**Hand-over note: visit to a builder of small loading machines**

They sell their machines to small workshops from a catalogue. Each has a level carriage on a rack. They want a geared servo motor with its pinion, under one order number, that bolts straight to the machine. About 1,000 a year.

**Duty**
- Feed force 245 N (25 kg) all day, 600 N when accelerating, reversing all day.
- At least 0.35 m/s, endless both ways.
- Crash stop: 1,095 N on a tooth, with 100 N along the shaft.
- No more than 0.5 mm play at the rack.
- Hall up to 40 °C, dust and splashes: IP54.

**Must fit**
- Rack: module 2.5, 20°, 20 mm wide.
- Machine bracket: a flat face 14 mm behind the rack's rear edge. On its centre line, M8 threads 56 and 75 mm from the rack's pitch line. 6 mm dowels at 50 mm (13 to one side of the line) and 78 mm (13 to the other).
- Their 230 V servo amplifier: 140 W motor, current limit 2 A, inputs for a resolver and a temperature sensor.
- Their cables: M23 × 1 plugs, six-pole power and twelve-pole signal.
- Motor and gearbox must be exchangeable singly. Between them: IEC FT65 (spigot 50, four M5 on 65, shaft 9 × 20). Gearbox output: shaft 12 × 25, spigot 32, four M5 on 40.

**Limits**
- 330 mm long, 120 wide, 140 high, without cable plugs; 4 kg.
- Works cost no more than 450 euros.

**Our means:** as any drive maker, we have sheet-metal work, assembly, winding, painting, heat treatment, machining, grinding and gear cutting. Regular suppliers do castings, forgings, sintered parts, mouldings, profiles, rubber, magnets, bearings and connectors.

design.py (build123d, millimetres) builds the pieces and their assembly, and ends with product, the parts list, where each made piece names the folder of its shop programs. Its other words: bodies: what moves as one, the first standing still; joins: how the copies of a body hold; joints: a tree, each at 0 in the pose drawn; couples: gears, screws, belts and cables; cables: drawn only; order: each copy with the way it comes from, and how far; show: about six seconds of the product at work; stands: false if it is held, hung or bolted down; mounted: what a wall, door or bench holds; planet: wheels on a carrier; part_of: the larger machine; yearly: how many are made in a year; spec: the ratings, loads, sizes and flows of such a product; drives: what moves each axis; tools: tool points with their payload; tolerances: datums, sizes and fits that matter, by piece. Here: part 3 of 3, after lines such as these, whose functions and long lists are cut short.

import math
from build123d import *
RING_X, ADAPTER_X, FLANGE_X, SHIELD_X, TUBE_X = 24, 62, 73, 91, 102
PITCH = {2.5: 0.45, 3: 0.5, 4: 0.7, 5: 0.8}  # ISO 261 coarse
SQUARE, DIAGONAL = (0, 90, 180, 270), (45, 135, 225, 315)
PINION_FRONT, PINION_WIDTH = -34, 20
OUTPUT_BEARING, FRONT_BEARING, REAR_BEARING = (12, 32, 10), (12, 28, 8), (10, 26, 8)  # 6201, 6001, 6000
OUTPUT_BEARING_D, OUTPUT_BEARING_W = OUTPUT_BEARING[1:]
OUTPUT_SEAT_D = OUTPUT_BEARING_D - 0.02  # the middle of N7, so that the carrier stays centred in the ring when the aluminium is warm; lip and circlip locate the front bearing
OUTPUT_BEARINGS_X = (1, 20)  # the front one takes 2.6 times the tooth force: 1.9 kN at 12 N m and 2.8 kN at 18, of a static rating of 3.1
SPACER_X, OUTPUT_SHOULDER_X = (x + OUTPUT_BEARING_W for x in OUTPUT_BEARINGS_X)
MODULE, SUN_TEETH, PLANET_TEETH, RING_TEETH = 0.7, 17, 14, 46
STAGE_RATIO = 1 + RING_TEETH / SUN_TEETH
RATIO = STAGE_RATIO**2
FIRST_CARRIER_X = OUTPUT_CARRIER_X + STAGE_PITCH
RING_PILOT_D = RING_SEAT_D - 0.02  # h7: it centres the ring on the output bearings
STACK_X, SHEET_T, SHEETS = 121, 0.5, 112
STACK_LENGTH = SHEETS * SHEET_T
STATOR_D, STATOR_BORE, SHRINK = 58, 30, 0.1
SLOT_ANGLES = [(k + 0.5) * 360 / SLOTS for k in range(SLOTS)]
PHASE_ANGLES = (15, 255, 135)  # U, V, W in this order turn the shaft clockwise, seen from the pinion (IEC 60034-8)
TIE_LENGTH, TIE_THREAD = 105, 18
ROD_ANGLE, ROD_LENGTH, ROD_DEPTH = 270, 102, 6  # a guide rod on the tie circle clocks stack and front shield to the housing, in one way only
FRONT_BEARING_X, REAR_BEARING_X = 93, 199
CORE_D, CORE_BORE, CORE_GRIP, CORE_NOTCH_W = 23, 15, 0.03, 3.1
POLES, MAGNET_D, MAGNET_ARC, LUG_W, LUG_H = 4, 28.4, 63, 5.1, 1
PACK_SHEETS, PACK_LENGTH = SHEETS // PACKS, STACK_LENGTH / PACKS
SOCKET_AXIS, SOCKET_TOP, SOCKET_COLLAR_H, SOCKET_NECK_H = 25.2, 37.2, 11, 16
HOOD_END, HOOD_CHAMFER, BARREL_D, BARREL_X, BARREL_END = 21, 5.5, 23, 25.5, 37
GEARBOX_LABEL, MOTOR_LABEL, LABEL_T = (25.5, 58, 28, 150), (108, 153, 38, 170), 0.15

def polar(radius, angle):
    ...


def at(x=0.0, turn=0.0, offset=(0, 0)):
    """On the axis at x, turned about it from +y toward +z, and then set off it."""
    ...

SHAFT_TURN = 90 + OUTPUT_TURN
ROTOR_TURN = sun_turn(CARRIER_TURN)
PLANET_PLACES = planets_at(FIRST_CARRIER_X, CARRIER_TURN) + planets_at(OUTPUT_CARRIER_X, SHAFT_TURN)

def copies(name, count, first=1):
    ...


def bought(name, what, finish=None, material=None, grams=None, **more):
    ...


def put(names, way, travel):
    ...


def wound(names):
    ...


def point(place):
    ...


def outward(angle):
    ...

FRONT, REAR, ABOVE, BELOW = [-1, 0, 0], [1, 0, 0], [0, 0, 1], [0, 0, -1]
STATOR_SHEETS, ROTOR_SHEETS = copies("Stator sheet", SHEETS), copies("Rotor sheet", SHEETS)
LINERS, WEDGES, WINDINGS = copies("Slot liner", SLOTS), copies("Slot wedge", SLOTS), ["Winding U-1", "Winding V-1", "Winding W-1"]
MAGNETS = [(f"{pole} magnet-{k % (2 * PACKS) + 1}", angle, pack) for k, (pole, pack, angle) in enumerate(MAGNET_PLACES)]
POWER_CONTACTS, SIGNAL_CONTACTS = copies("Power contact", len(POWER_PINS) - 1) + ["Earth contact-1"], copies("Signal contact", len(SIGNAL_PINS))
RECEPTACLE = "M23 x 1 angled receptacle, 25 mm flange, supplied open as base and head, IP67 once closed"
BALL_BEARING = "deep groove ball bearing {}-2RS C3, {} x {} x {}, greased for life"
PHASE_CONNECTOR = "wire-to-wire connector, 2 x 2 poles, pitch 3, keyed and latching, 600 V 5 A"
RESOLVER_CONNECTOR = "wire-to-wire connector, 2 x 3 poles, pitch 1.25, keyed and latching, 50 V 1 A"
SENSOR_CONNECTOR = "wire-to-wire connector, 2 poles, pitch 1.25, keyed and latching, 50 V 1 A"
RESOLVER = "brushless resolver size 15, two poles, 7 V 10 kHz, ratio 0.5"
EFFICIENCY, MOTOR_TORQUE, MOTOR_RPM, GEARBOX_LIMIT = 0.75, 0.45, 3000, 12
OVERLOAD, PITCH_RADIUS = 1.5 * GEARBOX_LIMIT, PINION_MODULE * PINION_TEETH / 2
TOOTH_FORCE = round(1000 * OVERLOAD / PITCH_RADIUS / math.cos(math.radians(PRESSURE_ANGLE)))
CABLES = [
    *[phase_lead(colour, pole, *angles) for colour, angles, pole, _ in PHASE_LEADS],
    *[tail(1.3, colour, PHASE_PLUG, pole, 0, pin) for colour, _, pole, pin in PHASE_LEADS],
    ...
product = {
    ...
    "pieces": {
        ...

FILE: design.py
        **bought("Star splice", "insulated crimp splice 1.5 mm2, 300 V", "white plastic", "copper", 0.5),
        **bought("North magnet", f"arc magnet NdFeB N38SH, {MAGNET_ARC} degrees, north outside", "nickel", "NdFeB", 4),
        **bought("South magnet", f"arc magnet NdFeB N38SH, {MAGNET_ARC} degrees, south outside", "nickel", "NdFeB", 4),
        **bought("Rotor bandage", "resin-impregnated glass banding tape 0.3", "#c9b56a plastic", "glass fibre", 3),
        **bought("Resolver stator", RESOLVER, "steel", "steel", 65),
        **bought("Resolver rotor", RESOLVER, "steel", "steel", 25),
        **bought("Tolerance ring", "tolerance ring 9.5 x 8, for a shaft groove", "steel", "spring steel", 0.3, flexible=True),
        **bought("Receptacle base", RECEPTACLE, "nickel", "zinc", 22),
        **bought("Receptacle head", RECEPTACLE, "nickel", "zinc", 62,
                 threads=[{"male": True, "d": BARREL_D, "pitch": 1, "from": [BARREL_END, 0, SOCKET_AXIS], "to": [BARREL_X, 0, SOCKET_AXIS]}]),
        **bought("Receptacle gasket", "flat gasket for the 25 mm flange of an M23 receptacle", "black rubber", "rubber NBR", 0.2),
        **bought("Power insert", "M23 contact insert, 6 poles, 630 V 20 A, keyed", "black plastic", "PA6-GF30 V0", 4),
        **bought("Signal insert", "M23 contact insert, 12 poles, 160 V 7 A, keyed", "black plastic", "PA6-GF30 V0", 4),
        **bought("Power contact", "crimp pin contact 2 mm, 20 A", "gold", "brass", 0.7),
        **bought("Earth contact", "crimp pin contact 2 mm, leading, for protective earth", "gold", "brass", 0.8),
        **bought("Earthing spring", "earthing spring for an M23 power insert", "tin", "phosphor bronze", 0.038, flexible=True),
        **bought("Phase plug", PHASE_CONNECTOR, "black plastic", "PA6 V0", 0.7),
        **bought("Phase socket", PHASE_CONNECTOR, "black plastic", "PA6 V0", 0.7),
        **bought("Resolver plug", RESOLVER_CONNECTOR, "white plastic", "PA6 V0", 0.15),
        **bought("Resolver socket", RESOLVER_CONNECTOR, "white plastic", "PA6 V0", 0.15),
        **bought("Sensor plug", SENSOR_CONNECTOR, "white plastic", "PA6 V0", 0.08),
        **bought("Sensor socket", SENSOR_CONNECTOR, "white plastic", "PA6 V0", 0.08),
        **bought("Signal contact", "crimp pin contact 1 mm, 7 A", "gold", "brass", 0.25),
        **bought("Earth terminal", "crimp ring terminal M3, bare, 0.5-1.5 mm2", "tin", "copper, tinned", 0.42),
        **bought("Gearbox label", "blank self-adhesive rating label, polyester", "#e4ded2 plastic", "PET", 0.3),
        **bought("Motor label", "blank self-adhesive rating label, polyester, large", "#e4ded2 plastic", "PET", 0.6),
        **bought("Bearing inner ring", BALL_BEARING.format(6201, *OUTPUT_BEARING), "steel", "bearing steel 100Cr6", 12),
        **bought("Bearing outer ring", BALL_BEARING.format(6201, *OUTPUT_BEARING), "steel", "bearing steel 100Cr6", 25),
        **bought("Front bearing inner ring", BALL_BEARING.format(6001, *FRONT_BEARING), "steel", "bearing steel 100Cr6", 7),
        **bought("Front bearing outer ring", BALL_BEARING.format(6001, *FRONT_BEARING), "steel", "bearing steel 100Cr6", 15),
        **bought("Rear bearing inner ring", BALL_BEARING.format(6000, *REAR_BEARING), "steel", "bearing steel 100Cr6", 6),
        **bought("Rear bearing outer ring", BALL_BEARING.format(6000, *REAR_BEARING), "steel", "bearing steel 100Cr6", 13),
        **bought("Shim", "shim ring 12 x 18 x 0.5, steel, DIN 988", "steel", "steel strip, cold rolled", 0.555),
        **bought("Shaft circlip", "shaft circlip DIN 471 12 x 1, groove 11.5 x 1.1", "blackened spring steel", "spring steel", 0.496),
        **bought("Output circlip", "bore circlip DIN 472 32 x 1.2, groove 33.7 x 1.3", "blackened spring steel", "spring steel", 2.277),
        **bought("Bore circlip", "bore circlip DIN 472 28 x 1.2, groove 29.4 x 1.3", "blackened spring steel", "spring steel", 1.777),
        **bought("Wave washer", "wave spring washer for bearing 6000, 25.6 x 21.4 x 0.3, free height 2.8, 40 N at 1.4", "bright steel", "spring steel", 0.365, flexible=True),
        **bought("Lip seal", "rotary shaft seal 15 x 26 x 7, type A, FKM", "black rubber", "rubber FKM", 5.5),
        **bought("Front O-ring", "ORING 58x1.5", material="rubber NBR"),
        **bought("Rear O-ring", "ORING 61x1", material="rubber NBR"),
        **bought("Key", "parallel key DIN6885 A 4 x 4 x 16, steel C45", "bright steel", "steel C45", 1.9),
        **bought("Sun key", "parallel key DIN6885 A 3 x 3 x 14, steel C45", "bright steel", "steel C45", 0.94),
        **bought("Rotor key", "parallel key 3 x 3 x 56, round ends, key steel C45", "bright steel", "steel C45", 3.9),
        **bought("Planet pin", "hardened dowel pin 5 m6 x 14, steel, ISO 8734", "ground steel", "hardened steel, 60 HRC", 2.16),
        **bought("Guide rod", f"ground steel rod 3 h6 x {ROD_LENGTH}, ends chamfered", "ground steel", "steel", 5.6),
        **bought("Serrated washer", "serrated conical safety washer for M4, 4.3 x 7 x 0.5", "zinc steel", "spring steel", 0.09),
        **bought("Resolver cleat", "synchro clamp for M3, 9 x 2, with heel", "steel", "stainless steel", 0.9),
        **bought("Sealing ring", "flat sealing ring DIN 7603 3.5 x 6 x 1, aluminium, for M3", "aluminium", "aluminium", 0.05),
        **bought("Lock washer", "spring lock washer M3, DIN 127 B, 3.1 x 6.2 x 0.8", "zinc steel", "zinc steel", 0.114),
        **bought("Lead sleeve", "stiff varnished glass sleeving 7.5 x 0.45, class F, 30 long", "white fabric", "glass cloth", 0.5),
        **bought("Dowel", "ISO2338 3x8"),
        **bought("End screw", "ISO10642 M4x20", "blackened steel"),
        **bought("Arm screw", "ISO7380 M5x20", "blackened steel"),
        **bought("Gearbox screw", "ISO4762 M3x50"),

        **bought("Flange screw", "ISO4762 M5x20", "zinc steel"),
        **bought("Tie screw", f"motor tie screw M3 x {TIE_LENGTH}, socket head, thread {TIE_THREAD} long, class 8.8", "zinc steel", "bolt steel", 6.3,
                 threads=[{"male": True, "d": 3, "pitch": PITCH[3], "from": [0, 0, TIE_THREAD - TIE_LENGTH], "to": [0, 0, -TIE_LENGTH]}]),
        **bought("Rear screw", "ISO4762 M3x16"),
        **bought("Clamp screw", "ISO4762 M3x8"),
        **bought("Cap screw", "ISO7380 M3x35", "zinc steel"),
        **bought("Earth screw", "ISO7045 M3x6"),
        **bought("Plate screw", "ISO4762 M4x12", "zinc steel"),
        **bought("Receptacle screw", "ISO7045 M2.5x6", "zinc steel"),
    },
    "bodies": {
        "frame": ["Terminal housing-1"],
        "output": ["Output shaft-1", "Pinion-1", "End washer-1", "End screw-1", "Key-1", "Bearing spacer-1", "Shim-1", "Shaft circlip-1",
                   *copies("Bearing inner ring", 2), *copies("Planet pin", 3, 4)],
        "carrier": ["First carrier-1", "Second sun-1", *copies("Planet pin", 3)],
        "rotor": ["Motor shaft-1", "Input sun-1", "Sun key-1", "Rotor key-1", "Shaft circlip-2", "Front bearing inner ring-1", "Rear bearing inner ring-1", "Rotor bandage-1",
                  "Resolver spacer-1", "Tolerance ring-1", "Resolver rotor-1", *copies("Balancing disc", 2), *ROTOR_SHEETS, *[name for name, _, _ in MAGNETS]],
        **{f"planet {k}": [f"Planet-{k}"] for k in range(1, 7)},
    },
    # The earth screw and the plate screws go dry into bare threads. All others are set in thread sealant, which locks them and closes the plate's tapped holes
    "joins": [
        *[[ring, "Output shaft-1", "press"] for ring in copies("Bearing inner ring", 2)],
        *[[ring, "Bearing housing-1", "press"] for ring in copies("Bearing outer ring", 2)],  # shrunk in
        ["Front bearing outer ring-1", "Front shield-1", "press"],
        ["Front bearing inner ring-1", "Motor shaft-1", "press"],
        ["Rear bearing inner ring-1", "Motor shaft-1", "press"],
        ["Shaft circlip-1", "Output shaft-1", "snap"],
        ["Shaft circlip-2", "Motor shaft-1", "snap"],
        ["Output circlip-1", "Bearing housing-1", "snap"],
        ["Bore circlip-1", "Front shield-1", "snap"],
        *[[pin, "First carrier-1", "press"] for pin in copies("Planet pin", 3)],
        *[[pin, "Output shaft-1", "press"] for pin in copies("Planet pin", 3, 4)],
        ["Second sun-1", "First carrier-1", "press"],
        ["Input sun-1", "Motor shaft-1", "press"],
        ["Guide rod-1", "Terminal housing-1", "press"],
        ["Lip seal-1", "Adapter-1", "press"],
        ["Dowel-1", "Bearing housing-1", "press"],
        ["Dowel-2", "Adapter-1", "press"],
        *[[sheet, "Motor tube-1", "press"] for sheet in STATOR_SHEETS],  # shrunk in
        *[[liner, STATOR_SHEETS[0], "glue"] for liner in LINERS],  # the varnish bonds liners and coils to the whole stack
        *[[winding, LINERS[SLOT_ANGLES.index(angle)], "glue"] for winding, angle in zip(WINDINGS, PHASE_ANGLES)],
        *[[wedge, liner, "glue"] for wedge, liner in zip(WEDGES, LINERS)],
        *[[band, "Winding W-1", "glue"] for band in copies("Phase paper", 2) + copies("Head tape", 2)],
        ["Temperature sensor-1", "Winding U-1", "glue"],  # sensor and splice are laced on, and then varnished
        ["Star splice-1", "Head tape-2", "glue"],
        *[[piece, "Motor shaft-1", "press"] for piece in ROTOR_SHEETS + copies("Balancing disc", 2)],
        *[[name, ROTOR_SHEETS[pack * PACK_SHEETS + PACK_SHEETS // 2], "glue"] for name, _, pack in MAGNETS],  # each is glued along all the sheets under it
        ["Rotor bandage-1", "North magnet-1", "glue"],  # cured onto all sixteen magnets
        ["Tolerance ring-1", "Motor shaft-1", "snap"],
        ["Resolver rotor-1", "Tolerance ring-1", "press"],
        ["Power insert-1", "Receptacle head-1", "press"],
        ["Signal insert-1", "Receptacle head-2", "press"],
        *[[contact, "Power insert-1", "press"] for contact in POWER_CONTACTS],
        ["Earthing spring-1", "Earth contact-1", "press"],
        *[[contact, "Signal insert-1", "press"] for contact in SIGNAL_CONTACTS],
        ["Power grommet-1", "Receptacle base-1", "press"],
        ["Signal grommet-1", "Receptacle base-2", "press"],
        ["Phase socket-1", "Power grommet-1", "press"],
        ["Resolver socket-1", "Signal grommet-1", "press"],
        ["Sensor socket-1", "Signal grommet-1", "press"],
        ["Lead sleeve-1", "Rear shield-1", "glue"],
        ["Gearbox label-1", "Ring gear-1", "glue"],
        ["Motor label-1", "Motor tube-1", "glue"],
    ],
    "joints": [
        *[{"name": name, "type": "hinge", "on": "frame", "moves": name, "at": point(at(x)), "axis": REAR}
          for name, x in (("output", SPACER_X), ("carrier", FIRST_CARRIER_X), ("rotor", FRONT_BEARING_X))],
        *[{"name": f"planet {k}", "type": "hinge", "on": "carrier" if k <= 3 else "output", "moves": f"planet {k}", "at": point(place), "axis": REAR}
          for k, place in enumerate(PLANET_PLACES, 1)],
    ],
    "couples": [
        *[{"follows": f"planet {k}", "drive": "output", "ratio": -RING_TEETH / PLANET_TEETH, "between": [f"Planet-{k}", "Ring gear-1"], "planet": True} for k in (4, 5, 6)],
        {"follows": "carrier", "drive": "output", "ratio": STAGE_RATIO, "between": ["Second sun-1", "Planet-4"], "planet": True},
        *[{"follows": f"planet {k}", "drive": "carrier", "ratio": -RING_TEETH / PLANET_TEETH, "between": [f"Planet-{k}", "Ring gear-1"], "planet": True} for k in (1, 2, 3)],
        {"follows": "rotor", "drive": "carrier", "ratio": STAGE_RATIO, "between": ["Input sun-1", "Planet-1"], "planet": True},
    ],
    "drives": [{"joint": "output", "by": ["Stator sheet-1", "Rotor bandage-1"], "rated": round(MOTOR_TORQUE * RATIO * EFFICIENCY, 1), "peak": GEARBOX_LIMIT,
                "speed": round(6 * MOTOR_RPM / RATIO), "brake": False}],
    "tools": [{"on": "Pinion-1", "at": point(at(PINION_FRONT + PINION_WIDTH / 2, 0, (PITCH_RADIUS, 0))), "payload_kg": 25}],
    "cables": CABLES,
    "order": [
        {"group": "stator", "steps": [
            {"put": STATOR_SHEETS[:1]},
            *[put(sheet, REAR, 5) for sheet in STATOR_SHEETS[1:]],
            put(LINERS, REAR, 65),
            *[wound(winding) for winding in WINDINGS],
            wound(copies("Phase paper", 2)),  # laid on the three inner coils, before the outer ones go in
            put(WEDGES, REAR, 80),
            wound(copies("Head tape", 2)),
            put(["Temperature sensor-1", "Star splice-1"], REAR, 10),
            put("Motor tube-1", FRONT, 75),  # at 170 C, until its shoulder meets the stack
            put("Front O-ring-1", FRONT, 10),
        ]},
        {"group": "shield", "steps": [
            {"put": ["Front shield-1"]},
            put(["Front bearing outer ring-1", "Front bearing inner ring-1"], REAR, 20),
            put("Bore circlip-1", REAR, 10),
        ]},
        {"group": "rotor", "steps": [
            {"put": ["Motor shaft-1"]},
            put("Balancing disc-1", REAR, 120),
            put("Rotor key-1", outward(ROTOR_TURN), 5),
            *[put(sheet, REAR, 120) for sheet in ROTOR_SHEETS],
            put("Balancing disc-2", REAR, 65),
            *[put(name, outward(angle), 15) for name, angle, _ in MAGNETS],
            wound("Rotor bandage-1"),
            put(["Rear bearing outer ring-1", "Rear bearing inner ring-1"], REAR, 40),
            put("Resolver spacer-1", REAR, 30),
            put("Tolerance ring-1", REAR, 16),
            put("Resolver rotor-1", REAR, 20),  # pressed against the shaft's bare front end; the rear end then stands proud of it, for the next two presses
            put("@shield", FRONT, 45),
            put("Shaft circlip-2", FRONT, 28),
            put("Sun key-1", outward(ROTOR_TURN), 3),
            put("Input sun-1", FRONT, 24),  # pressed against the shaft's rear end, so that no bearing takes the force
        ]},
        {"group": "output", "steps": [
            {"put": ["Output shaft-1"]},
            put(copies("Planet pin", 3, 4), REAR, 10),
            put(["Bearing outer ring-2", "Bearing inner ring-2"], FRONT, 58),  # pressed by its inner ring against the shoulder
            put("Bearing spacer-1", FRONT, 48),
        ]},
        {"group": "carrier", "steps": [
            {"put": ["First carrier-1"]},
            put("Second sun-1", FRONT, 10),
            put(copies("Planet pin", 3), REAR, 10),
        ]},
        {"group": "adapter", "steps": [
            {"put": ["Adapter-1"]},
            put("Lip seal-1", REAR, 25),
            put("Dowel-2", FRONT, 8),
        ]},
        {"group": "gearbox", "steps": [
            {"put": ["Bearing housing-1"]},  # kept at 100 C until both outer rings have slid in, and cooled before the ring gear goes on
            put(["Bearing outer ring-1", "Bearing inner ring-1"], REAR, 32),
            put("Output circlip-1", REAR, 22),
            put("Dowel-1", REAR, 12),
            put("@output", REAR, 58),  # a sleeve bears the front bearing's inner ring, so that no ball takes the force
            put("Shim-1", FRONT, 28),
            put("Shaft circlip-1", FRONT, 28),
            put("Ring gear-1", REAR, 28),
            put(copies("Planet", 3, 4), REAR, 35),  # pins, faces and teeth are smeared, and 0.45 g of grease is dosed between each two planets
            put("Thrust washer-2", REAR, 25),
            put("@carrier", REAR, 35),
            put(copies("Planet", 3), REAR, 15),  # greased likewise
            put("Thrust washer-1", REAR, 6),
            put("@adapter", REAR, 10),  # the seal's lip is greased
            put(copies("Gearbox screw", 4), FRONT, 75),
        ]},
        {"put": ["Terminal housing-1"]},
        put("Cover gasket-1", REAR, 5),
        put("Rear shield-1", REAR, 25),
        put(copies("Rear screw", 4), REAR, 20),
        put("Lead sleeve-1", REAR, 32),
        put("Guide rod-1", FRONT, 55),  # pressed in a guide sleeve, which sets its height
        put("Rear O-ring-1", FRONT, 10),
        put("Wave washer-1", FRONT, 60),
        put("@stator", FRONT, 95),  # its narrow notch runs on the guide rod
        put("@rotor", FRONT, 140),  # a centre through the rear shield guides it against the magnets' pull
        put(copies("Sealing ring", 4), FRONT, 15),
        put(copies("Tie screw", 4), FRONT, 155),
        put("Resolver stator-1", REAR, 20),
        put(copies("Resolver cleat", 3), REAR, 15),
        put(copies("Clamp screw", 3), REAR, 22),
        put("Cover gasket-2", REAR, 15),
        put("Cover tube-1", REAR, 15),
        put("Cover gasket-3", REAR, 5),
        put("End cap-1", REAR, 6),
        put(copies("Sealing ring", 3, 5), REAR, 5),
        put(copies("Cap screw", 3), REAR, 40),
        put("Earth terminal-1", ABOVE, 10),
        put("Lock washer-1", ABOVE, 10),
        put("Earth screw-1", ABOVE, 15),
        put("Plate gasket-1", ABOVE, 5),
        put("Connector plate-1", ABOVE, 5),
        put(copies("Serrated washer", 4), ABOVE, 5),
        put(copies("Plate screw", 4), ABOVE, 15),
        put(copies("Receptacle gasket", 2), ABOVE, 8),
        put(copies("Receptacle base", 2), ABOVE, 8),
        put(copies("Receptacle screw", 8), ABOVE, 25),
        # Each head is wired on the bench; its sockets are plugged on above the open base, and pushed into it with their grommet
        {"group": "power plugs", "steps": [{"put": ["Power grommet-1"]}, put(["Phase plug-1", "Phase socket-1"], BELOW, 6)]},
        {"group": "signal plugs", "steps": [{"put": ["Signal grommet-1"]}, *[put([f"{name} plug-1", f"{name} socket-1"], BELOW, 4) for name in ("Resolver", "Sensor")]]},
        put("@power plugs", ABOVE, 25),
        put("@signal plugs", ABOVE, 25),
        {"group": "power insert", "steps": [{"put": ["Power insert-1"]}, put(POWER_CONTACTS, FRONT, 24), put("Earthing spring-1", FRONT, 6)]},
        {"group": "signal insert", "steps": [{"put": ["Signal insert-1"]}, put(SIGNAL_CONTACTS, FRONT, 22)]},
        {"group": "power head", "steps": [{"put": ["Receptacle head-1"]}, put("@power insert", REAR, 28)]},
        {"group": "signal head", "steps": [{"put": ["Receptacle head-2"]}, put("@signal insert", REAR, 28)]},
        put("@power head", ABOVE, 10),
        put("@signal head", ABOVE, 10),
        put("@gearbox", FRONT, 45),
        put(copies("Flange screw", 4), FRONT, 30),
        put("Torque arm-1", FRONT, 30),
        put(copies("Arm screw", 4), FRONT, 40),
        put("Key-1", outward(SHAFT_TURN), 3),
        put("Pinion-1", FRONT, 28),
        put("End washer-1", FRONT, 6),
        put("End screw-1", FRONT, 26),
        put("Gearbox label-1", outward(sum(GEARBOX_LABEL[2:]) / 2), 30),
        put("Motor label-1", outward(sum(MOTOR_LABEL[2:]) / 2), 40),
    ],
    "show": [
        {"move": {"output": 360}, "seconds": 2.5},
        {"move": {"output": 180}, "seconds": 1.5},
        {"move": {"output": 270}, "seconds": 0.8},
        {"move": {"output": 0}, "seconds": 1.7},
    ],
    "tolerances": {
        "Bearing housing": {"features": [*[{"at": [OUTPUT_SEAT_D / 2, 0, x + OUTPUT_BEARING_W / 2], "size": "JS7"} for x in OUTPUT_BEARINGS_X],
                                         {"at": [RING_PILOT_D / 2, 0, (RING_X + OUTPUT_SHOULDER_X) / 2], "size": "h7"}]},
        # The laminations' dies and the tube's bore are held so that both stacks stay tight, the stator's up to 100 C
        "Stator sheet": {"features": [{"at": [(STATOR_D + SHRINK) / 2, 0, SHEET_T / 2], "size": [-0.03, 0.055]}]},
        "Motor tube": {"features": [{"at": [STATOR_D / 2, 0, STACK_X + STACK_LENGTH / 2], "size": "JS7"}]},
        "Rotor sheet": {"features": [{"at": [*polar(CORE_BORE / 2, DIAGONAL[0]), SHEET_T / 2], "size": [-0.045, 0.01]}]},
    },
    "stands": False,
    "part_of": "rack-and-pinion axis of a machine",
    "mounted": ["Torque arm-1"],
    "spec": {
        "grams": 3500,
        "volts": 230, "watts": 140, "ip": 54,
        "mates": [["Receptacle head-1", "M23x1"], ["Receptacle head-2", "M23x1"]],
        "loads": [{"joint": "output", "newton_metres": OVERLOAD},  # brief overload, and the tooth force that goes with it
                  *[{"on": "Pinion-1", "newtons": newtons, "way": way, "at": point(at(PINION_FRONT + PINION_WIDTH / 2))} for newtons, way in ((TOOTH_FORCE, [0, 0, -1]), (100, REAR))]],
    },
}
